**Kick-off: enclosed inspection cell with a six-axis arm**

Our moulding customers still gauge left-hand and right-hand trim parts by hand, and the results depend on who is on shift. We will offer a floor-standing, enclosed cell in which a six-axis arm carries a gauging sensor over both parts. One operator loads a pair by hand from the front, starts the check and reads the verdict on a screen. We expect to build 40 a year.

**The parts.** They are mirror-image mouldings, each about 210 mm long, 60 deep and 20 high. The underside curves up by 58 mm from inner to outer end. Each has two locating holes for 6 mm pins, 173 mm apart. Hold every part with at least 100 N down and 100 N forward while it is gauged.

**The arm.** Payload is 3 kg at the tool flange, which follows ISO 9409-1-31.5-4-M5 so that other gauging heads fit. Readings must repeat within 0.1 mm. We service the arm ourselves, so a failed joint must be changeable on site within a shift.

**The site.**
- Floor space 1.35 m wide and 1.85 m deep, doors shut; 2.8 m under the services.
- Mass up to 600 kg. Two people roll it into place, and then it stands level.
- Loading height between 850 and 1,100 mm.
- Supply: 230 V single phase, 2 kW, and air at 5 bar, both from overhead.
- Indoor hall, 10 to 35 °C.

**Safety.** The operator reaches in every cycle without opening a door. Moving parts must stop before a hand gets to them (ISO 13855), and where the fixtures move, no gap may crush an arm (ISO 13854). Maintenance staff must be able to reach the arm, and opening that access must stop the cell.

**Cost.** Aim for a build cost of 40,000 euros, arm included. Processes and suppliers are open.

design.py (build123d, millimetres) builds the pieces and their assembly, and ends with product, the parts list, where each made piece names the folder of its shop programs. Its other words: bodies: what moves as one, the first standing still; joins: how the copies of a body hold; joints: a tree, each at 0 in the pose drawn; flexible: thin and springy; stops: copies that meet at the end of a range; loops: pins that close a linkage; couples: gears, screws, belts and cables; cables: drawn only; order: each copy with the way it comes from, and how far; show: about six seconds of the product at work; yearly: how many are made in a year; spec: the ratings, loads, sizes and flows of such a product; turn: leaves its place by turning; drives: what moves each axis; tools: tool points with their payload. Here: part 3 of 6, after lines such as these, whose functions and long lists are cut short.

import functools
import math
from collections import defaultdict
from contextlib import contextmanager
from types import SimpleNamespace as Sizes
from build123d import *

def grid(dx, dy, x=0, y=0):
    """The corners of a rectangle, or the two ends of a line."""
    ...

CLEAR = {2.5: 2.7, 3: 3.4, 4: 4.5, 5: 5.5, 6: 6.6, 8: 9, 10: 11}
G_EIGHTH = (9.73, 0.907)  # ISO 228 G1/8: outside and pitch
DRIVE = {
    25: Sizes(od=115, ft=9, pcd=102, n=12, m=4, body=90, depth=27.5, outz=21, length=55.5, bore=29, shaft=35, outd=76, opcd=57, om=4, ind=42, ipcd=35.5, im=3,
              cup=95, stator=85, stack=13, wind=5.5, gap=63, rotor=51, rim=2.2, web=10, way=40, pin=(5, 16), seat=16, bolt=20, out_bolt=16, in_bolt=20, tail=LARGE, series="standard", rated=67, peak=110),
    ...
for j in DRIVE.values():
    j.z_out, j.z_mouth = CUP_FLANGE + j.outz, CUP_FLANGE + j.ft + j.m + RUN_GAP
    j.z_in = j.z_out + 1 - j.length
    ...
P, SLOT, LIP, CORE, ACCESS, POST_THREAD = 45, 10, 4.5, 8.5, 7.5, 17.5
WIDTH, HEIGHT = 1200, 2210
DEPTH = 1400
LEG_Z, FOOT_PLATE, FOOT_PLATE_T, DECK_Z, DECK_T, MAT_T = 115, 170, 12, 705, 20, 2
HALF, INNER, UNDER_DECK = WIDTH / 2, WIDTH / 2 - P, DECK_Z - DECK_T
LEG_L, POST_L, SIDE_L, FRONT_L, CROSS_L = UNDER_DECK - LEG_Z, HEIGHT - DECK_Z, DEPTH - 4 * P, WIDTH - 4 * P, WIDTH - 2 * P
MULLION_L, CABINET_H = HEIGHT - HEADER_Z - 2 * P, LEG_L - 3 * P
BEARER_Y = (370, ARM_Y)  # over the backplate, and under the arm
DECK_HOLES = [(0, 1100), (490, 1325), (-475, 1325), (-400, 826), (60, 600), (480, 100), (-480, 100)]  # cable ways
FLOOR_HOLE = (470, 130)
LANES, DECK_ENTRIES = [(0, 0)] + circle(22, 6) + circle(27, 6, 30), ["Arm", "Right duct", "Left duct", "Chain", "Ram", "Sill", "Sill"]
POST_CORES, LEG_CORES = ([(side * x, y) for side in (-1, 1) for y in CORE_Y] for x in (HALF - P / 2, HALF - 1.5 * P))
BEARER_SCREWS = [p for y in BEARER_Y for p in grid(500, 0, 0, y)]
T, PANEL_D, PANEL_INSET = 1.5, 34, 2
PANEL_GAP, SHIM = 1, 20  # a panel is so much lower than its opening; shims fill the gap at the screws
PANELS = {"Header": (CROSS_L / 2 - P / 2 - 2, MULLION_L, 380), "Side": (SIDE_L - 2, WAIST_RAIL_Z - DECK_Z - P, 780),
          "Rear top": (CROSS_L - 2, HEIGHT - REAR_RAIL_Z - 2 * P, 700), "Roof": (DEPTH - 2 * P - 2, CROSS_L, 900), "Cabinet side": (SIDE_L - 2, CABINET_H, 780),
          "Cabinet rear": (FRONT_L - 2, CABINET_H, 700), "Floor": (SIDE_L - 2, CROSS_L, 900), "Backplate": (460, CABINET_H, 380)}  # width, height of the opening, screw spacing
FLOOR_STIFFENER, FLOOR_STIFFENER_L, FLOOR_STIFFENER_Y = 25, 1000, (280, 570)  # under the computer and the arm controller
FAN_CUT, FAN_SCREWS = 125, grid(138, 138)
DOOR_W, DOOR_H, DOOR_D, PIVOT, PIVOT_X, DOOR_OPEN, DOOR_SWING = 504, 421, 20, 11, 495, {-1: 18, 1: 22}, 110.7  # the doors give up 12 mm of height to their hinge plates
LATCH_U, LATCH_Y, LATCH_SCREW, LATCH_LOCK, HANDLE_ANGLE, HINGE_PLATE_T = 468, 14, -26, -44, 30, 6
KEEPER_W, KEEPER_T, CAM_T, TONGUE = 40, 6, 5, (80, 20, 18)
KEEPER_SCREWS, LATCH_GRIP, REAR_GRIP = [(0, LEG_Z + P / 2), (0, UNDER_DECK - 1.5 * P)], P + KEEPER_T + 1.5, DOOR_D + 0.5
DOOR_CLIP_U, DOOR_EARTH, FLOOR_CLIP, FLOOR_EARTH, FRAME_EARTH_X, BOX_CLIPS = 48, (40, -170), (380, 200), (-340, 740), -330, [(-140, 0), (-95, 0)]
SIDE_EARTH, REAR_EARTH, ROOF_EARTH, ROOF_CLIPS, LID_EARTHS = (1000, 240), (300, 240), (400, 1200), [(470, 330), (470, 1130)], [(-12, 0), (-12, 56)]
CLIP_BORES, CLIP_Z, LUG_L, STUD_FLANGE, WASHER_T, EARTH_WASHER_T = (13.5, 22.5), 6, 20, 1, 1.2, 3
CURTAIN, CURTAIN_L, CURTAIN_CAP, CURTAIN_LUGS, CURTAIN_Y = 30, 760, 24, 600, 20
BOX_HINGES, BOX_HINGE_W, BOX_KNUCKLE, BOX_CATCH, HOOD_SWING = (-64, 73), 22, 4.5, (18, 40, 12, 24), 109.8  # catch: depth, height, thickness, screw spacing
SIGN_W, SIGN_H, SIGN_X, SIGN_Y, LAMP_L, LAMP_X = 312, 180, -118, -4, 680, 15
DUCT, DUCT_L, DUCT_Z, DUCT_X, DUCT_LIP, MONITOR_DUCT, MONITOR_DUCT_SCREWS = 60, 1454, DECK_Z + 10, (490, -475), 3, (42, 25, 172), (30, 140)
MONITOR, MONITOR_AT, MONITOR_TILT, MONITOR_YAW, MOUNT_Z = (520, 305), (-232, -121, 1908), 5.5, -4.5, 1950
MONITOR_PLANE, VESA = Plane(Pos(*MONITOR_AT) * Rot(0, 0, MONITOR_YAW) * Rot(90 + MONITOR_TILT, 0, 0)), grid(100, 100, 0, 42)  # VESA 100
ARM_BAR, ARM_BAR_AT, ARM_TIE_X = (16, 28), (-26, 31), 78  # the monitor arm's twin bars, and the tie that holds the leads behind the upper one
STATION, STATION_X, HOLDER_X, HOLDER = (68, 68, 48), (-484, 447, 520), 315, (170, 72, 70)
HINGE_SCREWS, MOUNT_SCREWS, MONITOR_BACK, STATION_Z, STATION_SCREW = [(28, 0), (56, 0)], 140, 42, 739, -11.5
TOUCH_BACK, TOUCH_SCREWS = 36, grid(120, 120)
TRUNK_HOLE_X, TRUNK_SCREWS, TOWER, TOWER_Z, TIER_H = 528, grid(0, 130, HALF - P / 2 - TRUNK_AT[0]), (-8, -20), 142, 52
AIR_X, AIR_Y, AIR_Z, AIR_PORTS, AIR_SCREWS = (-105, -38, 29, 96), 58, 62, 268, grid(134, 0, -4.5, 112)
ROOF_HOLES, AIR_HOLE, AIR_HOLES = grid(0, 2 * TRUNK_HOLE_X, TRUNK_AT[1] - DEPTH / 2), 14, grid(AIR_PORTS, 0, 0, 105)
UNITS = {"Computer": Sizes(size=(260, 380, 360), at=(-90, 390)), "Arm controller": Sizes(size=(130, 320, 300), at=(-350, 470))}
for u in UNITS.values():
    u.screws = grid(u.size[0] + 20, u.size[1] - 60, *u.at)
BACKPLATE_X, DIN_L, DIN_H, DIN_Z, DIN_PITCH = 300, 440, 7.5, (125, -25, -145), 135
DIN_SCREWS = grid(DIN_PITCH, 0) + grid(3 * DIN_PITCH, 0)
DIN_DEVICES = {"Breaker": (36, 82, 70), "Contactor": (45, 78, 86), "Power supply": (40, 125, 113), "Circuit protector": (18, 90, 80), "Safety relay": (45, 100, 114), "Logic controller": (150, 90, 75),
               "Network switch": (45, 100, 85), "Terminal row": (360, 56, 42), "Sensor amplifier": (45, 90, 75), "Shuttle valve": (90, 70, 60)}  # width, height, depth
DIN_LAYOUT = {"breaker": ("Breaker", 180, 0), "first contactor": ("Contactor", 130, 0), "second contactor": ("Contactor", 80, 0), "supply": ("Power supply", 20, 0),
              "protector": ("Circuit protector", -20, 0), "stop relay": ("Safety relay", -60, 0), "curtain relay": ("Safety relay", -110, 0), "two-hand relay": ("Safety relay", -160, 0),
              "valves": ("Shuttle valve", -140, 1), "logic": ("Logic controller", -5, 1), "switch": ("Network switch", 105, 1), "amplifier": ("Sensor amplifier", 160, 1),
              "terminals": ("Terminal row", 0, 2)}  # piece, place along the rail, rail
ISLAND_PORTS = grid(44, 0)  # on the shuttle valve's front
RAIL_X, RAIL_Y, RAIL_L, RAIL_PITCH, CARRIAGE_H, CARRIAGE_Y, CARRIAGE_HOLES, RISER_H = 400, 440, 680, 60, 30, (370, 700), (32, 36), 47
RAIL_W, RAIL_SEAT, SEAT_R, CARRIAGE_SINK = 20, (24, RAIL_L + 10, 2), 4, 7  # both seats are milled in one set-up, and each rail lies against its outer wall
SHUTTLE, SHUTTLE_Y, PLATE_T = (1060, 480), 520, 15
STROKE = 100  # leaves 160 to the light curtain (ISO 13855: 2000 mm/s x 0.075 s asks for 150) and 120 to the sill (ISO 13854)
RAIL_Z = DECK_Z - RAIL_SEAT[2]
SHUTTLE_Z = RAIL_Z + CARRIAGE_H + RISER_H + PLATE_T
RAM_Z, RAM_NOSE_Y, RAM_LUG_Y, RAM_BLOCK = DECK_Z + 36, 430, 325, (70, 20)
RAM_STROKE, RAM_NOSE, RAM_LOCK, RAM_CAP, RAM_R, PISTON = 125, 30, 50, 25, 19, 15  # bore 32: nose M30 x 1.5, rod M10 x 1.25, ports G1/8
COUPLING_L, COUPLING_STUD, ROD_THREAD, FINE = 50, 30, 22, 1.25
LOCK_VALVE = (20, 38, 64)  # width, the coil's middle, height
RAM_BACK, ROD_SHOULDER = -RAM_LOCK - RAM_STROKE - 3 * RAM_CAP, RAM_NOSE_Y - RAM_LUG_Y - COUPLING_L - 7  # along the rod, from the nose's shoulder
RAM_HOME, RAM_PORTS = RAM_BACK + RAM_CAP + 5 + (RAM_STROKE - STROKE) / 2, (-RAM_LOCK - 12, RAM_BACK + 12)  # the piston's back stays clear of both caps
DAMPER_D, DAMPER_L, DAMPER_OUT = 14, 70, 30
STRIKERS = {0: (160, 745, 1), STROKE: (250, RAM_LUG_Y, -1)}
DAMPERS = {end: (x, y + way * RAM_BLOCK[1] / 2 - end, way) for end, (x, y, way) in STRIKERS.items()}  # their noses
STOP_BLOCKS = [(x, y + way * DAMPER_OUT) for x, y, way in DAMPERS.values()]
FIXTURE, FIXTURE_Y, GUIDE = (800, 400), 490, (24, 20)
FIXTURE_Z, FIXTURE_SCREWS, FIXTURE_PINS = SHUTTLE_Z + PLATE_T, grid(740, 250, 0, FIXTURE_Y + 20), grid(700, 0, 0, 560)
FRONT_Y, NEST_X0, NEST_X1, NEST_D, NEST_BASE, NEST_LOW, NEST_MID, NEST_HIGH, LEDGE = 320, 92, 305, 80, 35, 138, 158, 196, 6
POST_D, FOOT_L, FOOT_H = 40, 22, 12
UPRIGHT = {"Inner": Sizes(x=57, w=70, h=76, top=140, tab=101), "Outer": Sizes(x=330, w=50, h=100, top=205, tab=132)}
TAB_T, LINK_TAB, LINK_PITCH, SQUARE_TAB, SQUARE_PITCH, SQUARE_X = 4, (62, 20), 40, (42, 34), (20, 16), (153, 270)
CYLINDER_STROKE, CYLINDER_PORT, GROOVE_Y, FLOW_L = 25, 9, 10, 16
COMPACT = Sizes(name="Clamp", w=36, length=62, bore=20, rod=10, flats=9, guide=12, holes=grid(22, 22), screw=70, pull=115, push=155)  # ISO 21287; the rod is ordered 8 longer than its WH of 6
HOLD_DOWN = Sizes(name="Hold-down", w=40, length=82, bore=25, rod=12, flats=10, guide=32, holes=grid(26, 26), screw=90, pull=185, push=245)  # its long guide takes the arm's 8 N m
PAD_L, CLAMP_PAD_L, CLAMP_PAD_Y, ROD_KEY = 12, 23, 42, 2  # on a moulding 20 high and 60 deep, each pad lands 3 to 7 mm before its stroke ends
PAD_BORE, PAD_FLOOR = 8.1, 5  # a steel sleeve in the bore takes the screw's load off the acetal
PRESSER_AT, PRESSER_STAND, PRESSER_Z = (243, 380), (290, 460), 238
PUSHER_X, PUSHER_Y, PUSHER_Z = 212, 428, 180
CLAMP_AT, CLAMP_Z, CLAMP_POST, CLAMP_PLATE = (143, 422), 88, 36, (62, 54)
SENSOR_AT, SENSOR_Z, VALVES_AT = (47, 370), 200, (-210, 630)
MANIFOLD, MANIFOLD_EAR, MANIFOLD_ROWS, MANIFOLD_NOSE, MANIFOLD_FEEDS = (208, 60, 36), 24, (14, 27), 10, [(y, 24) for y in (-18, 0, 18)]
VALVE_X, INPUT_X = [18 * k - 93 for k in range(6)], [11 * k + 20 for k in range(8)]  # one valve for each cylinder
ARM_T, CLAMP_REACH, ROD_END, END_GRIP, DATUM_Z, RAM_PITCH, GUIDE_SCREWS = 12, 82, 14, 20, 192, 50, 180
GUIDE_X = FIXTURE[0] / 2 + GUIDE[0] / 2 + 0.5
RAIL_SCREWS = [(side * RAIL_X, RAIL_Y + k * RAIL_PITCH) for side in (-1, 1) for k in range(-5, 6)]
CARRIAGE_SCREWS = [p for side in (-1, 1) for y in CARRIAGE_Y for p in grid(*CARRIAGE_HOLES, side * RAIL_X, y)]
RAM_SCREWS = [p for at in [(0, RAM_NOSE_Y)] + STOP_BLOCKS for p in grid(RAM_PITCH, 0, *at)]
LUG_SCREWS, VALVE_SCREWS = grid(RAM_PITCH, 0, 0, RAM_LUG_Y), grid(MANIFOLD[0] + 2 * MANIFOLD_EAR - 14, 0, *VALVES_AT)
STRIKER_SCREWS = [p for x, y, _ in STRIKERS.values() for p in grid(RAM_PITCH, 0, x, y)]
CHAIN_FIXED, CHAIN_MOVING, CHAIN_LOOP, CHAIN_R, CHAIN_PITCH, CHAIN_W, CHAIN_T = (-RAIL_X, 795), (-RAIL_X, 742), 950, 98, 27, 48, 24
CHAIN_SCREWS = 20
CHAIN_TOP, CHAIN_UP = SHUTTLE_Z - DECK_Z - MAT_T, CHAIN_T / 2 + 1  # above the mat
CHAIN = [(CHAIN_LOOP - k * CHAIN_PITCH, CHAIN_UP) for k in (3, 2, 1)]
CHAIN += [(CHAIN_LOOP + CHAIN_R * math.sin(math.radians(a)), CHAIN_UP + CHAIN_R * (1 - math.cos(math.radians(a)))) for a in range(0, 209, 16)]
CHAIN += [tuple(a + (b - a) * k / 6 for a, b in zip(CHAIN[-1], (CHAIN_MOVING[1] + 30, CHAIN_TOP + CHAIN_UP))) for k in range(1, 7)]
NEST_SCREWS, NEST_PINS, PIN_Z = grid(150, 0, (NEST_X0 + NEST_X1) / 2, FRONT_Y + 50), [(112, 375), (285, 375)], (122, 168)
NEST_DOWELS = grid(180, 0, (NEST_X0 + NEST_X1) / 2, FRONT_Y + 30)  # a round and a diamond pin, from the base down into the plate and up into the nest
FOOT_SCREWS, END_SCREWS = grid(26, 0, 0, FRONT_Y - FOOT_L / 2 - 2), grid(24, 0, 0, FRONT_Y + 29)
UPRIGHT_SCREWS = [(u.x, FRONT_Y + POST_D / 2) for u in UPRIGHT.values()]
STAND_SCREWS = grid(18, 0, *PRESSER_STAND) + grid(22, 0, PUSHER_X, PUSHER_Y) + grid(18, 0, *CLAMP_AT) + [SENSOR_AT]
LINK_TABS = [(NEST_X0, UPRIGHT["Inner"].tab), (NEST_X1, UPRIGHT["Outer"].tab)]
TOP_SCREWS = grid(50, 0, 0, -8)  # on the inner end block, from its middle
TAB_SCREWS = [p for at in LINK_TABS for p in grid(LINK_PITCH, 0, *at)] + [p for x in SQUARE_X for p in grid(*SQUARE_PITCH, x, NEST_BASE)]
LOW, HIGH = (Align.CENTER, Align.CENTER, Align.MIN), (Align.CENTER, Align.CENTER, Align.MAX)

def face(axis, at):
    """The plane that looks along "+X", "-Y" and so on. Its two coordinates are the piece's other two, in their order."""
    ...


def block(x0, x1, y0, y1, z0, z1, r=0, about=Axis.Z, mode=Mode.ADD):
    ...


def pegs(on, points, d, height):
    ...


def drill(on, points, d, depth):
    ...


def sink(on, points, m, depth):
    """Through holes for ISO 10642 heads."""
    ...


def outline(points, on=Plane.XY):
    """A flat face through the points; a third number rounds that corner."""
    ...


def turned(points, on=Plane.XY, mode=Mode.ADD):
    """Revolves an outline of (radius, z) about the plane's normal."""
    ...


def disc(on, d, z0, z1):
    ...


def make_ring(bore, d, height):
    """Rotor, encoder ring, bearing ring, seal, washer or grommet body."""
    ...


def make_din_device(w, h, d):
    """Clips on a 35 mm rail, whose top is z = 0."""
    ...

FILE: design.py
def make_shuttle_valve():
    """The ram's two ports lie on its front, where their flow controls are set."""
    w, h, d = DIN_DEVICES["Shuttle valve"]
    with BuildPart() as island:
        add(make_din_device(w, h, d))
        drill(Plane.XY.offset(d), ISLAND_PORTS, G_EIGHTH[0], 7.5)
    return island.part


def make_door_catch():
    with BuildPart() as catch:
        block(-60, 60, -12, 18, 0, 4, r=3)
        block(-35, 35, DOOR_D - P / 2, 18, 0, 30)
        sink(Plane.XY.offset(4), grid(96, 0), 5, 4)
    return catch.part


def make_latch_plate(grip):
    with BuildPart() as plate:
        block(-14, 14, -56, 14, 0, 6, r=6)
        Cylinder(9, grip - 0.1, align=HIGH)
        Hole(5.55)
        drill(Plane.XY.offset(6), [(0, LATCH_SCREW)], CLEAR[4], 6)
        pegs(Plane.XY.offset(6), [(0, LATCH_LOCK)], 17, 3)  # lock barrel and keyway
        block(-1, 1, LATCH_LOCK - 4.5, LATCH_LOCK + 4.5, 2, 9, mode=Mode.SUBTRACT)
        with BuildSketch(Plane.XY.offset(3)):
            SlotArc(Edge.make_circle(9.5, start_angle=90, end_angle=180), 4)
        extrude(amount=3, mode=Mode.SUBTRACT)
    return plate.part


def make_latch_handle(grip):
    with BuildPart() as handle:
        turned([(0, -grip), (5.5, -grip), (5.5, 6.1), (12.5, 6.1), (12.5, 12), (9, 18), (9, 38, 5), (0, 38)])
        block(-4, 4, -4, 4, -grip - CAM_T, 0.5 - grip, r=0.5)
        block(0, 75, -7, 7, 25, 37, r=5, about=None)
        pegs(Plane.XY.offset(3.5), [(-9.5, 0)], 3.96, 3)
        drill(face("-Z", -grip - CAM_T), [(0, 0)], 5, 11)
    return handle.part


def make_air_body():
    """Filter, regulator, mist separator and shut-off valve on two wall brackets, with G1/4 ports. Z looks out of the door."""
    with BuildPart() as body:
        for x in AIR_X:
            block(x - 27, x + 27, AIR_Y - 22, AIR_Y + 22, AIR_Z - 27, AIR_Z + 27, r=9, about=Axis.Y)
        block(AIR_X[0], AIR_X[3], AIR_Y - 16, AIR_Y + 16, AIR_Z - 20, AIR_Z + 20)
        for x, y in AIR_SCREWS:
            block(x - 5, x + 5, AIR_Y - 28, AIR_Y + 28, 0, AIR_Z + 29)
            block(x - 8, x + 8, AIR_Y, y + 10, 0, 4)
        for x, length in ((AIR_X[0], 128), (AIR_X[2], 132), (AIR_X[3], 46)):
            r = 22 if length > 100 else 17
            turned([(0, 0), (r + 2, 0), (r + 2, 18), (r, 20), (r, length, 12), (0, length)], Plane((x, AIR_Y - 22, AIR_Z), z_dir=(0, -1, 0)))
        for x in AIR_X[::2]:  # sight slots in the bowl guards
            for side in (-1, 1):
                block(x + 12 * side, x + 18 * side, AIR_Y - 132, AIR_Y - 58, AIR_Z + 10, AIR_Z + 22, r=2.5, mode=Mode.SUBTRACT)
        drill(Plane.XY.offset(4), AIR_SCREWS, CLEAR[4], 4)
    return body.part


def make_air_elbow():
    """Push-in elbow on the outlet; its tube leaves toward +Y."""
    with BuildPart() as elbow:
        pegs(face("+X", AIR_X[3] + 27), [(AIR_Y, AIR_Z)], 13, AIR_PORTS / 2 - AIR_X[3] - 27)
        turned([(0, -11), (7.5, -11, 4), (7.5, 24), (0, 24)], Plane((AIR_PORTS / 2, AIR_Y, AIR_Z), z_dir=(0, 1, 0)))
    return elbow.part


def make_air_regulator():
    with BuildPart() as regulator:
        turned([(0, 0), (25, 0), (23, 22, 10), (0, 22)], Plane((AIR_X[1], AIR_Y + 22, AIR_Z), z_dir=(0, 1, 0)))
    return regulator.part


def make_air_knob():
    with BuildPart() as knob:
        turned([(0, 0), (21, 0), (20, 35), (18, 38), (18, 78, 6), (0, 78)], Plane((AIR_X[1], AIR_Y - 22, AIR_Z), z_dir=(0, -1, 0)))
    return knob.part


def make_air_valve_knob():
    with BuildPart() as knob:
        turned([(0, 0), (24, 0), (24, 10), (0, 10)], Plane((AIR_X[3], AIR_Y + 22, AIR_Z), z_dir=(0, 1, 0)))
        block(AIR_X[3] - 27, AIR_X[3] + 27, AIR_Y + 30, AIR_Y + 50, AIR_Z - 12, AIR_Z + 12, r=6, about=Axis.Y)
    return knob.part


def make_isolator_front():
    with BuildPart() as front:
        block(-33, 33, -33, 33, 0, 7, r=5)
        Cylinder(11, 14, align=HIGH)
        drill(Plane.XY.offset(7), grid(52, 52), 6, 3)
    return front.part


def make_isolator_knob():
    with BuildPart() as knob:
        turned([(0, 7), (29, 7), (27, 20, 3), (0, 20)])
        block(-6, 6, -33, 27, 19, 36, r=4, about=Axis.X)
    return knob.part


def make_contact_block(w, h, length):
    """Screws onto a 22 mm neck behind the panel."""
    with BuildPart() as contacts:
        block(-w / 2, w / 2, -h / 2, h / 2, -length, 0, r=4)
        drill(Plane.XY, [(0, 0)], 22, 15)
    return contacts.part


def make_grommet(hole, t=T):
    """Its groove takes a sheet that lies on z = 0"""
    r, lip = hole / 2, hole / 2 + (2 if hole > AIR_HOLE else 1)
    with BuildPart() as grommet:
        turned([(r - 3, -1.5), (lip, -1.5, 1), (lip, 0), (r, 0), (r, t), (lip, t), (lip, t + 1.5, 1), (r - 3, t + 1.5)])
    return grommet.part


def make_control_head(selector=False):
    with BuildPart() as head:
        turned([(0, -14), (11, -14), (11, 0), (15, 0), (15, 9), (13.5, 11), (12, 11), (12, 14, 1.5), (0, 14)])
        if selector:
            block(-3.5, 3.5, -13, 13, 13, 27, r=3, about=Axis.X)
    return head.part


def make_legend():
    with BuildPart() as legend:
        block(-15, 15, -15, 33, 0, 1, r=2)
        block(-14, 14, 17, 31, 1, 2)
        Hole(11.2)
    return legend.part


def make_bezel(size, screen, front, back, body, tapped):
    """A display's case. Its panel face is z = 0, and the glass lies in a recess."""
    with BuildPart() as case:
        block(-size[0] / 2, size[0] / 2, -size[1] / 2, size[1] / 2, 0, front, r=5)
        block(-body[0] / 2, body[0] / 2, -body[1] / 2, body[1] / 2, -back, 0, r=6)
        block(-screen[0] / 2, screen[0] / 2, -screen[1] / 2, screen[1] / 2, front - 3, front, mode=Mode.SUBTRACT)
        drill(face("-Z", -back), tapped, 4, 10)
    return case.part

def make_monitor_arm():
    """Wall plate, twin arms, a single arm and the VESA plate, set by its friction joints. The post's face is y = 0."""
    head = Plane(Pos(HALF - P / 2, 0, -MOUNT_Z) * MONITOR_PLANE.location * Pos(0, VESA[0][1] + 50, -MONITOR_BACK))
    elbow, wrist = Vector(190, ARM_BAR_AT[0]), head.offset(-22).origin
    with BuildPart() as arm:
        extrude(Plane.XZ * Face(Wire([Edge.make_ellipse(24, 86)])), 7)
        for x, height in ((0, 96), (elbow.X, 96), (wrist.X, 44)):
            pegs(face("+Z", -height / 2), [(x, wrist.Y if height < 90 else elbow.Y)], 24, height)
        block(-7, 7, elbow.Y, -3, -14, 14)
        for z in (-ARM_BAR_AT[1], ARM_BAR_AT[1]):
            block(0, elbow.X, elbow.Y - ARM_BAR[0] / 2, elbow.Y + ARM_BAR[0] / 2, z - ARM_BAR[1] / 2, z + ARM_BAR[1] / 2, r=3, about=Axis.X)
        extrude(outline([(elbow.X, elbow.Y - 8), (wrist.X, wrist.Y - 8), (wrist.X, wrist.Y + 8), (elbow.X, elbow.Y + 8)]), 14, both=True)
        add(disc(head, 30, -20, -1))
        extrude(outline([(x, y, 6) for x, y in ((-58, -58), (58, -58), (58, 58), (-58, 58))], head), -3)
        drill(head, grid(100, 100), CLEAR[4], 3)
        drill(face("-Y", -7), grid(0, MOUNT_SCREWS), CLEAR[6], 7)
    return arm.part


def make_arm_tie():
    """Round the monitor arm's upper bar, and two leads of 5 behind it."""
    (w, h), (y, z) = ARM_BAR, ARM_BAR_AT
    with BuildPart() as tie:
        for band, mode in ((1, Mode.ADD), (0, Mode.SUBTRACT)):
            block(ARM_TIE_X - 2.4, ARM_TIE_X + 2.4, y - w / 2 - band, y + w / 2 + 5.2 + band, z - h / 2 - band, z + h / 2 + band, r=3 + band, about=Axis.X, mode=mode)
    return tie.part


def make_box_hinge(side):
    """side: -1 the leaf with the pin, on the base; 1 the leaf on the hood."""
    with BuildPart() as leaf:
        block(4.2 * side, (BOX_HINGE_W - 4) * side, -25, 25, 0, 2)
        for y in (10 * k - 24.95 for k in range(side > 0, 5, 2)):
            pegs(face("+Y", y), [(0, BOX_KNUCKLE)], 8, 9.9)
            block(0, 5 * side, y, y + 9.9, 0.6, 2)
        if side < 0:
            pegs(face("+Y", -24), [(0, BOX_KNUCKLE)], 3, 48)
        else:
            drill(face("+Y", 25), [(0, BOX_KNUCKLE)], 3.1, 50)
        drill(Plane.XY.offset(2), grid(0, 32, side * BOX_HINGE_W / 2), CLEAR[4], 2)
    return leaf.part


def make_box_catch():
    """The magnet's case, or its striker"""
    depth, height, t, pitch = BOX_CATCH
    with BuildPart() as catch:
        block(-depth / 2, depth / 2, -height / 2, height / 2, -t, 0, r=2)
        drill(Plane.XY, grid(0, pitch), 4, 10)
    return catch.part


def make_port_cover():
    with BuildPart() as port:
        block(-24, 24, -42, 42, 0, 3, r=8)
        block(-20, 20, -27, 27, 3, 22, r=7, about=Axis.X)
        drill(Plane.XY.offset(3), grid(0, 68), CLEAR[4], 3)
    return port.part


def make_tower_foot():
    """Takes the place of the post's end cap."""
    with BuildPart() as foot:
        block(-P / 2, P / 2, -P, P, 0, 6, r=3)
        pegs(face("-Z", 0), [(0, -P / 2)], CORE - 0.2, 8)
        drill(Plane.XY.offset(6), [(0, P / 2)], CLEAR[10], 6)
        block(TOWER[0] - 13, TOWER[0] + 13, TOWER[1] - 13, TOWER[1] + 13, 6, 40)
        pegs(face("+Y", TOWER[1] - 14), [(TOWER[0], 41)], 40, 28)
        pegs(face("-Y", TOWER[1] - 14), [(TOWER[0], 41)], 10, 3)  # the knuckle's screw
        turned([(0, 50), (10, 50), (10, 88), (24, 94), (29, 104), (30, TOWER_Z), (0, TOWER_Z)], Plane((*TOWER, 0)))
    return foot.part


def make_lamp():
    with BuildPart() as lamp:
        block(-LAMP_L / 2, LAMP_L / 2, -20, 20, -50, -10, r=9, about=Axis.X)
        for z in (-22, -36):
            block(-LAMP_L / 2, LAMP_L / 2, -20, -18, z - 1, z + 1, mode=Mode.SUBTRACT)
    return lamp.part


def make_lamp_end():
    with BuildPart() as end:
        block(0, 22, -22, 22, -53, 0, r=3, about=Axis.X)
        block(20, 44, -10, 10, -1.5, 0)
        drill(Plane.XY, [(34, 0)], CLEAR[5], 2)
    return end.part


def make_curtain(side):
    """Its lugs reach back to the post's second slot, so that the beams begin just over the sill."""
    with BuildPart() as bar:
        block(-CURTAIN_L / 2, CURTAIN_L / 2, -CURTAIN / 2, CURTAIN / 2, 0, CURTAIN, r=3, about=Axis.X)
        block(-CURTAIN_L / 2, CURTAIN_L / 2, -7, 7, CURTAIN - 2, CURTAIN, mode=Mode.SUBTRACT)
        for x, y in grid(CURTAIN_LUGS, 0, 0, side * (1.5 * P - CURTAIN_Y)):
            block(x - 10, x + 10, 0, y + side * 10, 0, T)
            drill(Plane.XY.offset(T), [(x, y)], CLEAR[5], T)
    return bar.part


def make_curtain_cap():
    with BuildPart() as cap:
        block(0, CURTAIN_CAP, -CURTAIN / 2 - 1, CURTAIN / 2 + 1, 0, CURTAIN + 2, r=3, about=Axis.X)
        block(0, CURTAIN_CAP - 2, -7, 7, CURTAIN - 2, CURTAIN + 2, mode=Mode.SUBTRACT)
    return cap.part


def make_duct(w, d, length, screws, slots=True):
    """Wiring duct along Y, with a lip on each wall for its lid."""
    side = [(w / 2, 0), (w / 2, d - T), (w / 2 - DUCT_LIP, d - T), (w / 2 - DUCT_LIP, d - 2 * T), (w / 2 - T, d - 2 * T), (w / 2 - T, T)]
    with BuildPart() as duct:
        extrude(outline(side + [(-x, z) for x, z in reversed(side)], Plane.XZ), length, dir=(0, 1, 0))
        drill(Plane.XY.offset(T), [(0, y) for y in screws], CLEAR[5], T)
        if slots:
            with Locations(*[(0, y, d / 2 + 3) for y in range(50, length - 20, 25)]):
                Box(w, 9, d - 16, mode=Mode.SUBTRACT)
    return duct.part


def make_duct_lid(w, d, length, slots=True):
    """Its barbs snap in under the duct's lips."""
    x, catch = w / 2 - DUCT_LIP, d - 2 * T - 0.1
    side = [(w / 2, d), (w / 2, d - T), (x - 0.1, d - T), (x - 0.1, catch), (x + 0.4, catch), (x - 0.4, d - 7), (x - 1.2, d - 7), (x - 1.2, d - T)]
    with BuildPart() as lid:
        extrude(outline(side + [(-u, z) for u, z in reversed(side)], Plane.XZ), length, dir=(0, 1, 0))
        if slots:
            with Locations(*[(0, y, d) for y in range(50, length - 20, 25)]):
                Box(w / 2, 9, T, align=HIGH, mode=Mode.SUBTRACT)
    return lid.part


def make_station_base():
    w, d, h = STATION
    with BuildPart() as base:
        block(-w / 2, w / 2, -d, 0, -h, -h / 2, r=4)
        block(-w / 2 + 5, w / 2 - 5, -1.5, 0, -h / 2, 4)
        drill(face("+Y", 0), grid(36, 0, 0, STATION_SCREW) + [(0, STATION_SCREW)], CLEAR[5], 2)  # two screws, and the lead between them
    return base.part


def make_station_lid():
    w, d, h = STATION
    with BuildPart() as lid:
        block(-w / 2, w / 2, -d, -6.5, -h / 2, 0, r=4)
        pegs(Plane.XY, [(0, -d / 2)], 28, 14)
        corners = grid(w - 14, d - 20, 0, -d / 2 - 3)
        drill(Plane.XY, corners, 8, 4)
        pegs(Plane.XY.offset(-4), corners, 6.5, 2.5)  # the lid's captive screws
        for x, y in corners:
            block(x - 4, x + 4, y - 0.5, y + 0.5, -2.5, -1.5, mode=Mode.SUBTRACT)
    return lid.part


def make_hand_tool(head, rise, reach, drop, grip):
    """A scanner or an air gun, nose down. Its nose stands on z = 0."""
    with BuildPart() as tool:
        turned([(0, 0), (16, 0), (18, 2), (18, rise + 9), (0, rise + 9)])
        block(-head[0] / 2, head[0] / 2, -head[1] / 2, head[1] / 2, rise, rise + head[2], r=9, about=None)
        way = Vector(0, -reach, -drop)
        turned([(0, 0), (grip / 2, 0), (grip / 2 - 2, way.length - 12), (grip / 2, way.length, 4), (0, way.length)], Plane((0, -head[1] / 2 + 14, rise + head[2] / 2 + 3), z_dir=way))
    return tool.part


def rail_section(play=0):
    w = RAIL_W / 2 + play
    side = [(w, 0), (w, 7), (w - 2.7, 9.5), (w - 2.7, 12), (w, 14.5), (w, 17.5 + play)]
    return outline(side + [(-x, z) for x, z in reversed(side)], Plane.XZ)


def make_guide_rail():
    with BuildPart() as rail:
        extrude(rail_section(), RAIL_L / 2, both=True)
        holes = [(0, y - RAIL_Y) for x, y in RAIL_SCREWS if x > 0]
        drill(Plane.XY.offset(17.5), holes, 6, 17.5)
        drill(Plane.XY.offset(17.5), holes, 9.5, 8.5)
    return rail.part


def make_carriage():
    with BuildPart() as carriage:
        block(-22, 22, -25.25, 25.25, 4.6, CARRIAGE_H)
        block(-21.5, 21.5, -38.75, 38.75, 4.6, CARRIAGE_H - 1)
        extrude(rail_section(0.03), 40, both=True, mode=Mode.SUBTRACT)
        drill(Plane.XY.offset(CARRIAGE_H), grid(*CARRIAGE_HOLES), 5, 6)
    return carriage.part


def make_ram_barrel():
    """Its nose shoulder is z = 0, and the rod leaves toward +Z. The rod lock sits between nose and barrel"""
    head, tail = -RAM_LOCK - RAM_CAP, RAM_BACK + RAM_CAP
    with BuildPart() as barrel:
        turned([(0, RAM_BACK), (RAM_R, RAM_BACK), (RAM_R, tail), (RAM_R - 2, tail), (RAM_R - 2, head), (RAM_R, head), (RAM_R, 0), (RAM_NOSE / 2, 0), (RAM_NOSE / 2, 30), (0, 30)])
        block(-RAM_R - 2, RAM_R + 2, -RAM_R - 2, RAM_R + 2, -RAM_LOCK, 0, r=4)
        drill(face("+X", RAM_R + 2), [(0, -RAM_LOCK / 2)], G_EIGHTH[0], 7.5)  # air releases the lock
        drill(Plane.XY.offset(30), [(0, 0)], 12.06, 40 - head)
        drill(Plane.XY.offset(head - 5), [(0, 0)], 32, RAM_STROKE + PISTON)
        drill(face("+X", RAM_R), [(0, z) for z in RAM_PORTS], 13, 1.5)
        drill(face("+X", RAM_R), [(0, z) for z in RAM_PORTS], G_EIGHTH[0], 9)
    return barrel.part


def make_ram_fitting():
    with BuildPart() as fitting:
        turned([(0, -5.8), (G_EIGHTH[0] / 2, -5.8), (G_EIGHTH[0] / 2, 0), (6.25, 0), (6.25, FLOW_L - 3), (5, FLOW_L - 3), (5, FLOW_L), (0, FLOW_L)])
    return fitting.part


def make_lock_valve():
    """Screws into the rod lock's port and vents it there. The tube enters at the top, and the lead leaves the coil toward +X"""
    w, coil, height = LOCK_VALVE
    with BuildPart() as valve:
        turned([(0, -5.8), (G_EIGHTH[0] / 2, -5.8), (G_EIGHTH[0] / 2, 0), (7, 0), (7, 4), (5.5, 4), (5.5, height), (0, height)])
        block(-w / 2, w / 2, -w / 2, w / 2, 4, coil - 14, r=2)
        block(-w / 2, w, -w / 2, w / 2, coil - 14, coil + 14, r=3)
    return valve.part


def make_ram_rod():
    with BuildPart() as rod:
        turned([(0, RAM_HOME), (15.97, RAM_HOME), (15.97, RAM_HOME + PISTON), (6, RAM_HOME + PISTON), (6, ROD_SHOULDER), (5, ROD_SHOULDER), (5, ROD_SHOULDER + ROD_THREAD), (0, ROD_SHOULDER + ROD_THREAD)])
    return rod.part


def make_ram_switch():
    """On a band round the barrel"""
    with BuildPart() as switch:
        Cylinder(RAM_R - 1, 10)
        block(0, RAM_R + 6, -4, 4, -12, 12, r=1)
        Hole(RAM_R - 2)
    return switch.part


def make_rod_coupling():
    """Floats between rod and lug, so that the rails alone guide the shuttle. Its shoulder is z = 0"""
    with BuildPart() as coupling:
        turned([(0, COUPLING_STUD), (5, COUPLING_STUD), (5, 0), (9, 0), (9, -8), (14, -8), (14, 16 - COUPLING_L), (9, 16 - COUPLING_L), (9, -COUPLING_L), (0, -COUPLING_L)])
        drill(face("-Z", -COUPLING_L), [(0, 0)], 10, 18)
    return coupling.part


def make_damper():
    """Its stop collar is z = 0."""
    with BuildPart() as damper:
        turned([(0, 0), (4, 0), (4, -3), (4.5, -3), (4.5, 0), (DAMPER_D / 2, 0), (DAMPER_D / 2, -DAMPER_L), (0, -DAMPER_L)])
    return damper.part


def make_flow_control(thread, d):
    """Screws into a port. The tube leaves along Z, and the needle's knob stands toward +X."""
    with BuildPart() as valve:
        turned([(0, -0.6 * thread), (thread / 2, -0.6 * thread), (thread / 2, 0), (d / 2, 0), (d / 2, FLOW_L), (0, FLOW_L)])
        pegs(face("+X", 0), [(0, FLOW_L / 2)], 4, d / 2 + 5)
        pegs(face("+X", d / 2 + 5), [(0, FLOW_L / 2)], 7, 4)
    return valve.part


def cylinder_ports(c):
    return [(0, -CYLINDER_PORT), (0, CYLINDER_PORT - c.length)]


def make_cylinder_body(c):
    """The rod leaves its face z = 0 toward +Z, and two flats keep it from turning."""
    with BuildPart() as body:
        block(-c.w / 2, c.w / 2, -c.w / 2, c.w / 2, -c.length, 0, r=4)
        drill(Plane.XY.offset(-c.guide), [(0, 0)], c.bore, CYLINDER_STROKE + 12)
        with BuildSketch():
            Circle(c.rod / 2 + 0.03)
            Rectangle(c.flats + 0.06, c.w, mode=Mode.INTERSECT)
        extrude(amount=-c.guide, mode=Mode.SUBTRACT)
        drill(Plane.XY, c.holes, CLEAR[4], c.length)
        with BuildSketch():  # switch grooves
            with Locations(*grid(c.w, 2 * GROOVE_Y)):
                Rectangle(6, 4)
            with Locations(*grid(2 * GROOVE_Y, c.w)):
                Rectangle(4, 6)
        extrude(amount=-c.length, mode=Mode.SUBTRACT)
        drill(face("+X", c.w / 2), cylinder_ports(c), 5, 5)
    return body.part


def make_cylinder_rod(c):
    """Drawn in."""
    piston = -CYLINDER_STROKE - c.guide
    with BuildPart() as rod:
        turned([(0, piston - 12), (c.bore / 2 - 0.03, piston - 12), (c.bore / 2 - 0.03, piston), (c.rod / 2, piston), (c.rod / 2, ROD_END), (0, ROD_END)])
        for x in (-1, 1):
            block(c.flats / 2 * x, c.rod * x, -c.rod, c.rod, piston, ROD_END, mode=Mode.SUBTRACT)
        drill(Plane.XY.offset(ROD_END), [(0, 0)], 6, 12)
    return rod.part


def make_part_sensor():
    """Its eye looks along +X, up the nest, where a moulding breaks the beam before the end block does."""
    with BuildPart() as sensor:
        block(-7, 7, -17, 17, 0, 16, r=2)
        drill(Plane.XY.offset(16), grid(0, 24), CLEAR[3], 16)
        drill(face("+X", 7), [(0, 8)], 9, 1)
    return sensor.part


def make_valve_block():
    """Two fittings under each valve, and the input sockets beside them, look toward -Y. Air, coil supply and IO-Link enter at the end toward -X"""
    w, d, h = MANIFOLD
    with BuildPart() as valves:
        block(-w / 2 - MANIFOLD_EAR, w / 2 + MANIFOLD_EAR, -d / 2, d / 2, 0, 6, r=3)
        block(-w / 2, w / 2, -d / 2, d / 2, 6, h)
        for x in VALVE_X:
            block(x - 8, x + 8, -d / 2 - 4, d / 2 + 14, h, h + 40, r=2)
        for places, size in ((VALVE_X, 9), (INPUT_X, 8)):
            pegs(face("-Y", -d / 2), [(x, z) for x in places for z in MANIFOLD_ROWS], size, MANIFOLD_NOSE)
        pegs(face("-X", -w / 2), MANIFOLD_FEEDS, 12, MANIFOLD_NOSE)
        drill(Plane.XY.offset(6), [(x - VALVES_AT[0], 0) for x, _ in VALVE_SCREWS], CLEAR[5], 6)
    return valves.part


def make_chain_run(path, pins, eyes, foot=None):
    """A run of the drag chain through (y, z), z = 0 on the mat: two bands, cross bars, and laps at the pins and eyes. foot: y, sole and top of its bracket."""
    w, r = CHAIN_W / 2, CHAIN_T / 2
    with BuildPart() as run:
        with BuildSketch(Plane.YZ):
            for a, b in zip(path, path[1:]):
                SlotCenterPoint(((a[0] + b[0]) / 2, (a[1] + b[1]) / 2), b, CHAIN_T - 7)
            with Locations(*path):
                Circle(r)
        extrude(amount=w, both=True)
        block(7 - w, w - 7, 0, DEPTH, 0, 300, mode=Mode.SUBTRACT)
        for before, here, after in zip(path, path[1:], path[2:]):
            with Locations(Pos(0, *here) * Rot(math.degrees(math.atan2(after[1] - before[1], after[0] - before[0])), 0, 0)):
                with Locations((0, 0, r - 1.5), (0, 0, 1.5 - r)):
                    Box(CHAIN_W - 1, 15, 3)
        for side in ("+X", "-X"):
            out = int(side[0] + "1")
            if pins:
                drill(face(side, out * w), pins, CHAIN_T + 0.6, 3.7)
                pegs(face(side, out * (w - 4)), pins, 8, 4)
            if eyes:
                drill(face(side, out * (w - 3.5)), eyes, CHAIN_T + 0.6, 4)
                drill(face(side, out * w), eyes, 8.2, 4)
        if foot:
            block(-w, w, foot[0] - 9, foot[0] + 9, *foot[1:])
            drill(face("+Z", foot[2]), grid(CHAIN_SCREWS, 0, 0, foot[0]), CLEAR[5], foot[2] - foot[1])
    return run.part


def make_chain_fixed_end():
    return make_chain_run([(CHAIN_FIXED[1], CHAIN_UP), CHAIN[0]], CHAIN[:1], [], (CHAIN_FIXED[1], -MAT_T, 3))


def make_chain_moving_end():
    return make_chain_run([CHAIN[-1], (CHAIN_MOVING[1], CHAIN_TOP + CHAIN_UP)], [], CHAIN[-1:], (CHAIN_MOVING[1], CHAIN_TOP, CHAIN_TOP + 3))


def make_touch_clamp():
    """Stands on the hood's inside and reaches over the panel's back; its screw is at the origin."""
    with BuildPart() as clamp:
        extrude(outline([(-6, 0), (11, 0), (11, T - TOUCH_BACK), (17, T - TOUCH_BACK), (17, 3), (-6, 3)], Plane.YZ), 8, both=True)
        drill(Plane.XY.offset(3), [(0, 0)], CLEAR[4], 3)
    return clamp.part


def make_rotor(size):
    j = DRIVE[size]
    return make_ring(j.rotor, j.gap - 1.2, j.stack)


# ======== Where every copy goes, in the order of assembly ========
PLACES, BODIES, SCREWS = defaultdict(list), {"frame": []}, {}
ORDER, JOINS, JOINTS, LOOPS, COUPLES, DRIVES, STOPS = [], [], [], [], [], [], []
lists, carriers = [ORDER], ["frame"]
EAST, WEST, BACK, FRONT, UP, DOWN = (1, 0, 0), (-1, 0, 0), (0, 1, 0), (0, -1, 0), (0, 0, 1), (0, 0, -1)
FLIP, ABOUT = Rot(180, 0, 0), Rot(0, 180, 0)
SCREW_KINDS = {"Cap": "ISO4762", "Button": "ISO7380", "Countersunk": "ISO10642", "Tapping": "TAPPING"}


def numbers(vector):
    return [round(v, 6) for v in vector]


def at(origin, x_dir=EAST, z_dir=UP):
    return Plane(origin, x_dir, z_dir).location


def way_of(place, direction=UP):
    return numbers((place * Pos(*direction)).position - place.position)


def point(place, *xyz):
    return numbers((place * Pos(*xyz)).position)


def copy(piece, place, body=None):
    PLACES[piece].append(place)
    name = f"{piece}-{len(PLACES[piece])}"
    BODIES.setdefault(body or carriers[-1], []).append(name)
    return name


def step(copies, way=None, travel=60, **words):
    lists[-1].append({"put": copies, **({"from": list(way), "travel": travel} if way and lists[-1] else {}), **words})
    return copies


def put(piece, places, way=None, travel=60, after=None):
    """Copies of a piece; unless a way is given, each comes along its own Z. after: a move before that one, seen from its place outward."""
    places = places if isinstance(places, list) else [places]
    names, batches = [copy(piece, p) for p in places], defaultdict(list)
    for name, place in zip(names, places):
        batches[tuple(way or way_of(place))].append(name)
    for direction, batch in batches.items():
        step(batch, direction, travel, **({"path": [numbers(Vector(direction) * travel), numbers(after)]} if after else {}))
    return names if len(names) > 1 else names[0]


def on(place, points, z=0, turn=Location()):
    return [place * Pos(x, y, z) * turn for x, y in points]


def screws(kind, m, length, places, room=2, after=None):
    size = f"{'' if kind == 'Tapping' else 'M'}{m}x{length}"
    SCREWS[f"{kind} screw {size}"] = f"{SCREW_KINDS[kind]} {size}"
    return put(f"{kind} screw {size}", places, travel=length + room, after=after)


def tapping(places, length=9.5):
    screws("Tapping", 4.2, length, places)


def hammer_nuts(m, places):
    """Each place lies on a profile's face, X along the slot. The nut drops in and turns a quarter."""
    for place in places:
        step([copy(f"Hammer nut M{m}", place * Pos(0, 0, -LIP))], way_of(place), 12, turn={"at": numbers(place.position), "axis": way_of(place), "angle": 90})


def slot_screws(m, length, places, thickness, kind="Button", **words):
    screws(kind, m, length, [p * Pos(0, 0, thickness) for p in places], **words)


def join(a, b, how):
    JOINS.append([a, b, how])


def joint(name, kind, base, moves, place, direction=UP, **words):
    JOINTS.append({"name": name, "type": kind, "on": base, "moves": moves, "at": numbers(place.position), "axis": way_of(place, direction), **words})


@contextmanager
def group(name, way, travel):
    lists.append([])
    yield
    steps = lists.pop()
    lists[-1].append({"group": name, "steps": steps})
    lists[-1].append({"put": [f"@{name}"], **({"from": list(way), "travel": travel} if len(lists[-1]) > 1 else {})})


@contextmanager
def carried_by(body):
    carriers.append(body)
    yield
    carriers.pop()


def rail(piece, start, along, length, high=1):
    """A rail with a button head started in each core; the heads slide into the slots that they draw against."""
    place = at(start, {EAST: BACK, BACK: WEST, UP: EAST}[along], along)
    put(piece, place, UP)
    cores = grid(0, (high - 1) * P)
    screws("Button", 10, 20, on(place, cores, length + LIP) + on(place, cores, -LIP, FLIP))


def slide_rail(piece, start, along, length, top, high=1):
    with group(f"{piece.lower()} {len(PLACES[piece]) + 1}", UP, top - start[2] + 2 * P):
        rail(piece, start, along, length, high)


def panel_slots(kind, place, inset=PANEL_INSET):
    """Where a panel is screwed: on the rail that it stands on, through shims on the other one, and through shims on the posts."""
    w, h, pitch = PANELS[kind]
    on_rail = lambda y, way: [place * at((x, y, P / 2 - inset), way[0], way[1]) for x, _ in grid(pitch, 0)]
    on_posts = [place * at((side * (w / 2 + PANEL_GAP), 0, P / 2 - inset), (0, -side, 0), (-side, 0, 0)) for side in SIDES if kind == "Side"]
    return on_rail(-h / 2, (WEST, BACK)), on_rail(h / 2, (EAST, FRONT)), on_posts


@contextmanager
def panel(piece, kind, place, inset=PANEL_INSET, way=DOWN):
    """Nuts into the rails, the panel with what it carries, then shims and screws from the side that its flanges point to."""
    seated, shimmed, on_posts = panel_slots(kind, place, inset)
    away = Vector(way_of(place)) * {"Roof": 700, "Floor": 60}.get(kind, 130)
    hammer_nuts(5, seated + shimmed + on_posts)
    with group(f"{piece.lower()} {len(PLACES[piece]) + 1}", way_of(place, way), 620 if kind == "Floor" else 120):
        yield put(piece, place)
    put("Panel shim", shimmed + on_posts, way_of(place), 35)
    slot_screws(5, 12, seated, T, after=away)
    slot_screws(5, 12, shimmed, T + PANEL_GAP, after=away)
    if on_posts:
        slot_screws(5, 12, on_posts, T + PANEL_GAP, room=60, after=away)


def plain_panel(*words):
    with panel(*words):
        pass


def mount(piece, place, slots, thickness, way=None, m=5, length=12, room=2, washers=False):
    """washers: they carry the heads across the slot, where the piece is thin plastic."""
    hammer_nuts(m, slots)
    name = put(piece, place, way)
    if washers:
        put("Large washer", [p * Pos(0, 0, thickness) for p in slots], travel=room + 10)
        thickness += WASHER_T
    slot_screws(m, length, slots, thickness, room=room)
    return name


def grommets(piece, places, sheet, way=None):
    put(piece, places, way, 10)
    for name in lists[-1][-1]["put"]:
        join(name, sheet, "snap")


def on_stud(piece, place, sheet, thickness, travel=15):
    """An earth lug or a cable clip under a nut, on a stud that is welded to the sheet; the stud's flange is kept free of paint."""
    place = place * Pos(0, 0, STUD_FLANGE)
    join(put("Weld stud", place, travel=travel), sheet, "weld")
    put(piece, place, travel=travel)
    put("Nut M5", place * Pos(0, 0, thickness), travel=travel)
    return place


def dowel(size, place, host):
    join(put(f"Dowel {size}", place, travel=25), host, "press")


def pin_pair(size, places, host):
    """A round pin, and a diamond pin that points across the line between them."""
    dowel(size, places[0], host)
    join(put(f"Diamond pin {size}", places[1], travel=25), host, "glue")


def duct(piece, place, slots, depth):
    base = mount(piece, place, slots, T, room=depth, washers=True)
    join(put(f"{piece} lid", place, travel=15), base, "snap")


# Screws and nuts in the arm, on the cylinders' rods and at the door pivots are set with threadlocker, which is not listed as a join

# ---- Lower frame
SIDES = (-1, 1)
for k, (x, y) in enumerate(((P - HALF, P), (HALF - P, P), (HALF - P, DEPTH - P), (P - HALF, DEPTH - P))):
    leg = Pos(x, y, LEG_Z) * Rot(0, 0, 90 * k)
    with group(f"leg {k + 1}", UP, 100):
        put("Lower post", leg)
        put("Foot plate", leg * Pos(0, 0, -FOOT_PLATE_T), DOWN)
        screws("Countersunk", 10, 25, on(leg, grid(P, P), -FOOT_PLATE_T, FLIP))
        castor = Pos(x, y, LEG_Z - FOOT_PLATE_T) * Rot(0, 0, 0 if y < DEPTH / 2 else 180)
        step([copy(f"Castor {part}", castor) for part in ("body", "wheel", "foot", "nut")], DOWN, 20)
for y in (P / 2, DEPTH - P / 2):
    slide_rail("Base rail", (-FRONT_L / 2, y, LEG_Z + P / 2), EAST, FRONT_L, UNDER_DECK)
for side in SIDES:
    slide_rail("Side rail", (side * (HALF - P / 2), 2 * P, LEG_Z + P / 2), BACK, SIDE_L, UNDER_DECK)
FLOOR_Z, CABINET_Z = LEG_Z + P, LEG_Z + P + CABINET_H / 2
CLIP_OF, EARTH = {-1: "Cable clip 6", 1: "Cable clip 8"}, {}
place = at((0, DEPTH / 2, FLOOR_Z), BACK, DOWN)
with panel("Floor panel", "Floor", place, 0) as sheet:
    for angle in put("Floor stiffener", on(place, [(y - DEPTH / 2, 0) for y in FLOOR_STIFFENER_Y], T, Rot(0, 0, 90))):
        join(angle, sheet, "weld")  # spot welded
    grommets("Floor entry", [Pos(*FLOOR_HOLE, FLOOR_Z - T)], sheet)
    FLOOR_CLIPS = {side: on_stud(CLIP_OF[side], Pos(side * FLOOR_CLIP[0], FLOOR_CLIP[1], FLOOR_Z) * Rot(0, 0, 90 - 90 * side), sheet, 2) for side in SIDES}
    EARTH["floor"] = on_stud("Earth lug", Pos(*FLOOR_EARTH, FLOOR_Z), sheet, 1)
for name, unit in UNITS.items():
    put(name, Pos(0, 0, FLOOR_Z), travel=540)
    tapping(on(Pos(0, 0, FLOOR_Z), unit.screws, 2))
with group("deck frame", UP, 150):
    for k, y in enumerate(BEARER_Y):
        with group(f"bearer {k + 1}", UP, 100):
            rail("Deck bearer", (-INNER, y, UNDER_DECK - P), EAST, CROSS_L, 2)
    for side in SIDES:
        with group(f"deck side rail {side}", BACK, SIDE_L):
            rail("Deck side rail", (side * (HALF - P / 2), 2 * P, UNDER_DECK - P), BACK, SIDE_L, 2)
for y in (P / 2, DEPTH - P / 2):
    slide_rail("Deck rail", (-FRONT_L / 2, y, UNDER_DECK - P), EAST, FRONT_L, UNDER_DECK, 2)

# ---- Cabinet
place = at((0, P, 0), WEST, BACK)
hammer_nuts(6, on(place, KEEPER_SCREWS))
put("Door keeper", place, UP, UNDER_DECK)
for slot, way in zip(on(place, KEEPER_SCREWS), (DOWN, UP)):
    slot_screws(6, 16, [slot], KEEPER_T, after=Vector(way) * 100)
place = at((FRAME_EARTH_X, BEARER_Y[0], UNDER_DECK - 2 * P), EAST, DOWN)
EARTH["frame"] = place * Pos(0, 0, EARTH_WASHER_T)
hammer_nuts(5, [place])
put("Earth washer", place, travel=10)  # bridges the slot, and bites through the anodising
put("Earth lug", EARTH["frame"], travel=10)
slot_screws(5, 16, [EARTH["frame"]], 1)
# The switchgear faces the right door, behind its lock and the isolator.
BACKPLATE = at((BACKPLATE_X, BEARER_Y[0] - P / 2 + PANEL_INSET, CABINET_Z), WEST, BACK)
seated, shimmed, _ = panel_slots("Backplate", BACKPLATE)
hammer_nuts(5, shimmed)
GEAR, DEVICE = BACKPLATE * ABOUT, {}
DIN_RAILS = on(GEAR, [(0, z) for z in DIN_Z])
with group("backplate", EAST, 600):
    put("Backplate", BACKPLATE)
    top_hats = put("DIN rail", DIN_RAILS)
    screws("Button", 5, 10, [p for din in DIN_RAILS for p in on(din, DIN_SCREWS, 1)])
    put("Nut M5", [p for din in DIN_RAILS for p in on(din, DIN_SCREWS, -T, FLIP)], travel=12)
put("Panel shim", shimmed, BACK, 35)
slot_screws(5, 12, seated, T, after=Vector(0, 100, 0))
slot_screws(5, 12, shimmed, T + PANEL_GAP, after=Vector(0, 100, 0))
put("Nut M5", [p * Pos(0, 0, -T) * FLIP for p in seated], travel=12)
for name, (piece, x, row) in DIN_LAYOUT.items():
    DEVICE[name] = DIN_RAILS[row] * Pos(x, 0, DIN_H)
    join(put(piece, DEVICE[name], travel=120), top_hats[row], "snap")
RAM_FLOWS = on(DEVICE["valves"], ISLAND_PORTS, DIN_DEVICES["Shuttle valve"][2])
put("Ram flow control", RAM_FLOWS, travel=10)
for side in SIDES:
    place = at((side * (HALF - PANEL_INSET), DEPTH / 2, CABINET_Z), (0, -side, 0), (-side, 0, 0))
    with panel("Cabinet side panel", "Cabinet side", place) as sheet:
        put("Filter fan", place, way_of(place, DOWN))
        tapping(on(place, FAN_SCREWS, -6, FLIP), 13)
        EARTH[side] = on_stud("Earth lug", at((side * (HALF - PANEL_INSET - T), *SIDE_EARTH), BACK, (-side, 0, 0)), sheet, 1)
with panel("Cabinet rear panel", "Cabinet rear", at((0, DEPTH - P + PANEL_INSET, CABINET_Z), WEST, BACK), way=UP) as sheet:
    EARTH["rear"] = on_stud("Earth lug", at((REAR_EARTH[0], DEPTH - P + PANEL_INSET, REAR_EARTH[1]), WEST, FRONT), sheet, 1)

# ---- Deck and upper posts
DECK = Pos(0, 0, DECK_Z)
hammer_nuts(8, on(Pos(0, 0, UNDER_DECK), BEARER_SCREWS))
with group("deck", UP, 60):
    deck = put("Deck", Pos(0, 0, UNDER_DECK))
    for piece, place in zip(("Front post", "Tower post"), on(DECK, grid(WIDTH - P, 0, 0, P))):
        put(piece, place)
    put("Rear post", on(DECK, grid(WIDTH - P, 0, 0, DEPTH - P), turn=Rot(0, 0, 180)))
    screws("Countersunk", 10, 35, on(DECK, POST_CORES, -DECK_T, FLIP))
screws("Countersunk", 10, 35, on(DECK, LEG_CORES))
screws("Countersunk", 8, 30, on(DECK, BEARER_SCREWS))
join(put("Mat", DECK), deck, "glue")
for kind, place in zip(DECK_ENTRIES, on(DECK, DECK_HOLES, -DECK_T)):
    join(put(f"{kind} entry", place, travel=30), deck, "snap")

# ---- Shuttle
SHUTTLE_TOP, BED = Pos(0, 0, SHUTTLE_Z), Pos(0, 0, FIXTURE_Z)
RAIL_BED = Pos(0, 0, RAIL_Z)
put("Guide rail", on(RAIL_BED, grid(2 * RAIL_X, 0, 0, RAIL_Y)))
screws("Cap", 5, 20, on(RAIL_BED, RAIL_SCREWS, 9))
put("Ram bracket", DECK * Pos(0, RAM_NOSE_Y, 0))
put("Stop block", on(DECK, STOP_BLOCKS))
screws("Cap", 6, 70, on(DECK, RAM_SCREWS, RAM_Z - DECK_Z + 22))
BUFFERS = {}
for end, (x, y, way) in DAMPERS.items():  # their nuts set the gauging and the loading position
    place = at((x, y, RAM_Z), EAST, (0, -way, 0))
    BUFFERS[end] = put("Shock absorber", place, way_of(place, DOWN), DAMPER_L)
    put("Lock nut M14", [place * Pos(0, 0, -DAMPER_OUT) * turn * Pos(0, 0, RAM_BLOCK[1] / 2) for turn in (Location(), FLIP)], travel=35)
RAM = at((0, RAM_NOSE_Y + RAM_BLOCK[1] / 2, RAM_Z), EAST, FRONT)
RAM_SWITCHES = [RAM * Pos(0, 0, RAM_HOME + PISTON / 2 + end) for end in DAMPERS]
barrel, rod, *_ = step([copy("Ram barrel", RAM), copy("Ram rod", RAM, "shuttle")] + [copy("Ram switch", p) for p in RAM_SWITCHES], BACK, 105, path=[[0, 105, 0], [0, 0, 120]])
put("Ram nut", RAM * Pos(0, 0, RAM_BLOCK[1]), travel=90)
RAM_FITTINGS, LOCK_PORT = [RAM * at((RAM_R - 1.5, 0, z), BACK, EAST) for z in RAM_PORTS], RAM * at((RAM_R + 2, 0, -RAM_LOCK / 2), DOWN, EAST)
put("Ram fitting", RAM_FITTINGS, travel=10)
put("Lock valve", LOCK_PORT, travel=10)

joint("shuttle", "slide", "frame", "shuttle", at((RAIL_X, CARRIAGE_Y[0], RAIL_Z + 10)), FRONT, range=[0, STROKE])
# The flow controls in the cabinet meter the air out, to 100 mm/s. 58 kg at this speed, and 400 N over their 12 mm, bring 5 J to shock absorbers that take 20.
DRIVES.append({"joint": "shuttle", "by": [barrel, rod], "rated": 345, "peak": 400, "speed": 100, "brake": True})


def cylinder(name, c, place, out, screw_z):
    """A cylinder on the shuttle with a switch for each end, drawn with its rod so far out. Gives the place of the rod's end."""
    switches = [place * at((c.w / 2 - 3, GROOVE_Y, -c.guide - 6 - back), BACK, EAST) for back in (0, CYLINDER_STROKE)]
    body, rod, *_ = step([copy(f"{c.name} cylinder", place), copy(f"{c.name} cylinder rod", place * Pos(0, 0, out), name)] + [copy(f"{c.name} switch", p) for p in switches],
                         way_of(place, UP if out else DOWN), 30)
    screws("Cap", 4, c.screw, on(place, c.holes[::3], screw_z, Location() if out else FLIP))
    valves = [place * at((c.w / 2, y, z), FRONT, EAST) for y, z in cylinder_ports(c)]
    put("Clamp flow control", valves, travel=10)
    joint(name, "slide", "shuttle", name, place, range=[-out, CYLINDER_STROKE - out])
    DRIVES.append({"joint": name, "by": [body, rod], "rated": c.pull, "peak": c.push, "speed": 100})
    STOPS.extend({"joint": name, "at": end, "between": [rod, body]} for end in (-out, CYLINDER_STROKE - out))
    RODS[name] = valves, switches
    return place * Pos(0, 0, ROD_END + out)


def fixture(side, hand):
    spot = lambda x, y, z=0: BED * Pos(side * x, y, z)
    front = lambda x, z, y=FRONT_Y: at((side * x, y, FIXTURE_Z + z), EAST, FRONT)
    with group(f"{hand.lower()} nest base", UP, 20):
        base = put(f"{hand} nest base", BED)
        for z, turn in ((10, FLIP), (NEST_BASE - 10, Location())):
            pin_pair("6x20", [spot(x, y, z) * turn for x, y in NEST_DOWELS], base)
    nest = put(f"{hand} nest", BED)
    for pin in put("Nest pin", [spot(x, y, z) for (x, y), z in zip(NEST_PINS, PIN_Z)], travel=30):
        join(pin, nest, "press")
    for kind, u in UPRIGHT.items():
        put(f"{kind} upright", spot(u.x, 0))
        screws("Cap", 5, 25, on(spot(u.x, 0), FOOT_SCREWS, FOOT_H))
        put(f"{hand} {kind.lower()} end block", spot(u.x, 0))
        screws("Cap", 5, 30, on(spot(u.x, 0), END_SCREWS, u.h + END_GRIP))
    top = spot(UPRIGHT["Inner"].x, FRONT_Y + POST_D / 2, UPRIGHT["Inner"].top)
    put("Top plate", top)
    screws("Button", 5, 12, on(top, TOP_SCREWS, TAB_T))
    put("Link tab", [front(*p) for p in LINK_TABS])
    put("Square tab", [front(x, NEST_BASE) for x in SQUARE_X])
    datum = front(UPRIGHT["Outer"].x, DATUM_Z)
    put("Datum plate", datum if side > 0 else datum * Pos(0, 0, TAB_T) * ABOUT, FRONT)
    screws("Button", 5, 16, [front(*p, FRONT_Y - TAB_T) for p in TAB_SCREWS] + [datum * Pos(0, 0, TAB_T)])
    for stand, where in (("Pusher", (PUSHER_X, PUSHER_Y)), ("Clamp", CLAMP_AT), ("Presser", PRESSER_STAND), ("Sensor", SENSOR_AT)):
        put(f"{stand} stand", spot(*where))
    screws("Countersunk", 6, 70, [spot(*p, -PLATE_T) * FLIP for p in NEST_SCREWS])
    screws("Countersunk", 6, 30, [spot(*p, -PLATE_T) * FLIP for p in UPRIGHT_SCREWS + STAND_SCREWS])
    eye = front(SENSOR_AT[0], SENSOR_Z, SENSOR_AT[1] - 8)
    put("Part sensor", eye * Rot(0, 0, 90 - 90 * side), travel=20)
    screws("Cap", 3, 25, on(eye, grid(0, 24), 16))
    ends = {f"{hand.lower()} pusher": cylinder(f"{hand.lower()} pusher", COMPACT, at((side * PUSHER_X, PUSHER_Y + 6, FIXTURE_Z + PUSHER_Z), UP, FRONT), 0, -COMPACT.length)}
    put("Presser arm", spot(*PRESSER_STAND, PRESSER_Z - ARM_T) if side > 0 else spot(*PRESSER_STAND, PRESSER_Z) * ABOUT, UP)
    screws("Cap", 5, 20, on(spot(*PRESSER_STAND), grid(20, 0), PRESSER_Z))
    ends[f"{hand.lower()} presser"] = cylinder(f"{hand.lower()} presser", COMPACT, spot(*PRESSER_AT, PRESSER_Z) * at((0, 0, 0), BACK, DOWN), 0, -COMPACT.length)
    for name, end in ends.items():
        with carried_by(name):
            with group(f"{name} pad", way_of(end), 10):
                put("Pad", end)
                put("Pad sleeve", end, travel=PAD_L)
            screws("Cap", 6, 12, end * Pos(0, 0, PAD_FLOOR), 9, Vector(0, 0, 80) if "pusher" in name else Vector(0, -120, 0))
    end = cylinder(f"{hand.lower()} clamp", HOLD_DOWN, spot(*CLAMP_AT, CLAMP_Z + HOLD_DOWN.length) * Rot(0, 0, 90), CYLINDER_STROKE, 0) * Rot(0, 0, -90) * Pos(0, 0, -ROD_KEY)
    with carried_by(f"{hand.lower()} clamp"):
        with group(f"{hand.lower()} clamp arm", UP, 15):
            put("Clamp arm", end)
            sole = end * Pos(0, -CLAMP_PAD_Y, 0) * FLIP
            put("Clamp pad", sole)
            put("Pad sleeve", sole, travel=CLAMP_PAD_L)
            screws("Cap", 6, 16, sole * Pos(0, 0, PAD_FLOOR), CLAMP_PAD_L)
        screws("Cap", 6, 20, end * Pos(0, 0, ARM_T))
        finger = end * at((0, -CLAMP_REACH, ARM_T / 2), EAST, FRONT)
        put("Clamp plate", finger * Pos(0, 10, 0))
        screws("Button", 4, 12, on(finger, grid(16, 0), TAB_T))


RODS = {}
with carried_by("shuttle"):
    for y in reversed(CARRIAGE_Y):
        put("Carriage", on(RAIL_BED, grid(2 * RAIL_X, 0, 0, y)), FRONT, y - 50)
    put("Riser", on(RAIL_BED, [p for y in CARRIAGE_Y for p in grid(2 * RAIL_X, 0, 0, y)], CARRIAGE_H))
    place = at((0, RAM_LUG_Y + RAM_BLOCK[1] / 2, RAM_Z), EAST, FRONT)
    put("Lock nut M10", place * Pos(0, 0, -COUPLING_L) * FLIP, FRONT, 25)
    put("Rod coupling", place, travel=20)
    put("Ram lug", SHUTTLE_TOP * Pos(0, RAM_LUG_Y, -PLATE_T), FRONT)
    put("Nut M10", place * Pos(0, 0, RAM_BLOCK[1]), travel=20)
    with group("shuttle plate", UP, 70):
        shuttle_plate = put("Shuttle plate", SHUTTLE_TOP * Pos(0, 0, -PLATE_T))
        strikers = put("Shuttle striker", on(SHUTTLE_TOP, [p[:2] for p in STRIKERS.values()], -PLATE_T), DOWN)
        screws("Countersunk", 6, 30, on(SHUTTLE_TOP, STRIKER_SCREWS))
    STOPS += [{"joint": "shuttle", "at": end, "between": [striker, buffer]} for striker, (end, buffer) in zip(strikers, BUFFERS.items())]
    screws("Cap", 5, 60, on(SHUTTLE_TOP, CARRIAGE_SCREWS, -CARRIAGE_SINK), CARRIAGE_SINK + 2)
    screws("Countersunk", 6, 30, on(SHUTTLE_TOP, LUG_SCREWS))
    pin_pair("10x24", on(SHUTTLE_TOP, FIXTURE_PINS, -12), shuttle_plate)
    for place in on(SHUTTLE_TOP, grid(2 * GUIDE_X, 0, 0, FIXTURE_Y)):
        put("Fixture guide", place)
        screws("Countersunk", 5, 30, on(place, grid(0, GUIDE_SCREWS), GUIDE[1]))
    with group("fixture", UP, 30):
        put("Fixture plate", BED)
        fixture(-1, "Left")
        fixture(1, "Right")
        put("Valve block", BED * Pos(*VALVES_AT))
        screws("Cap", 5, 16, on(BED, VALVE_SCREWS, 6))
    screws("Cap", 8, 25, on(BED, FIXTURE_SCREWS))
CHAIN_AT = DECK * Pos(-RAIL_X, 0, MAT_T)
step([copy(f"Chain {part}", CHAIN_AT, body) for part, body in (("fixed end", "frame"), ("lower run", "lower run"), ("upper run", "upper run"), ("moving end", "shuttle"))], UP, 120)
joint("chain foot", "hinge", "frame", "lower run", CHAIN_AT * Pos(0, *CHAIN[0]), EAST)
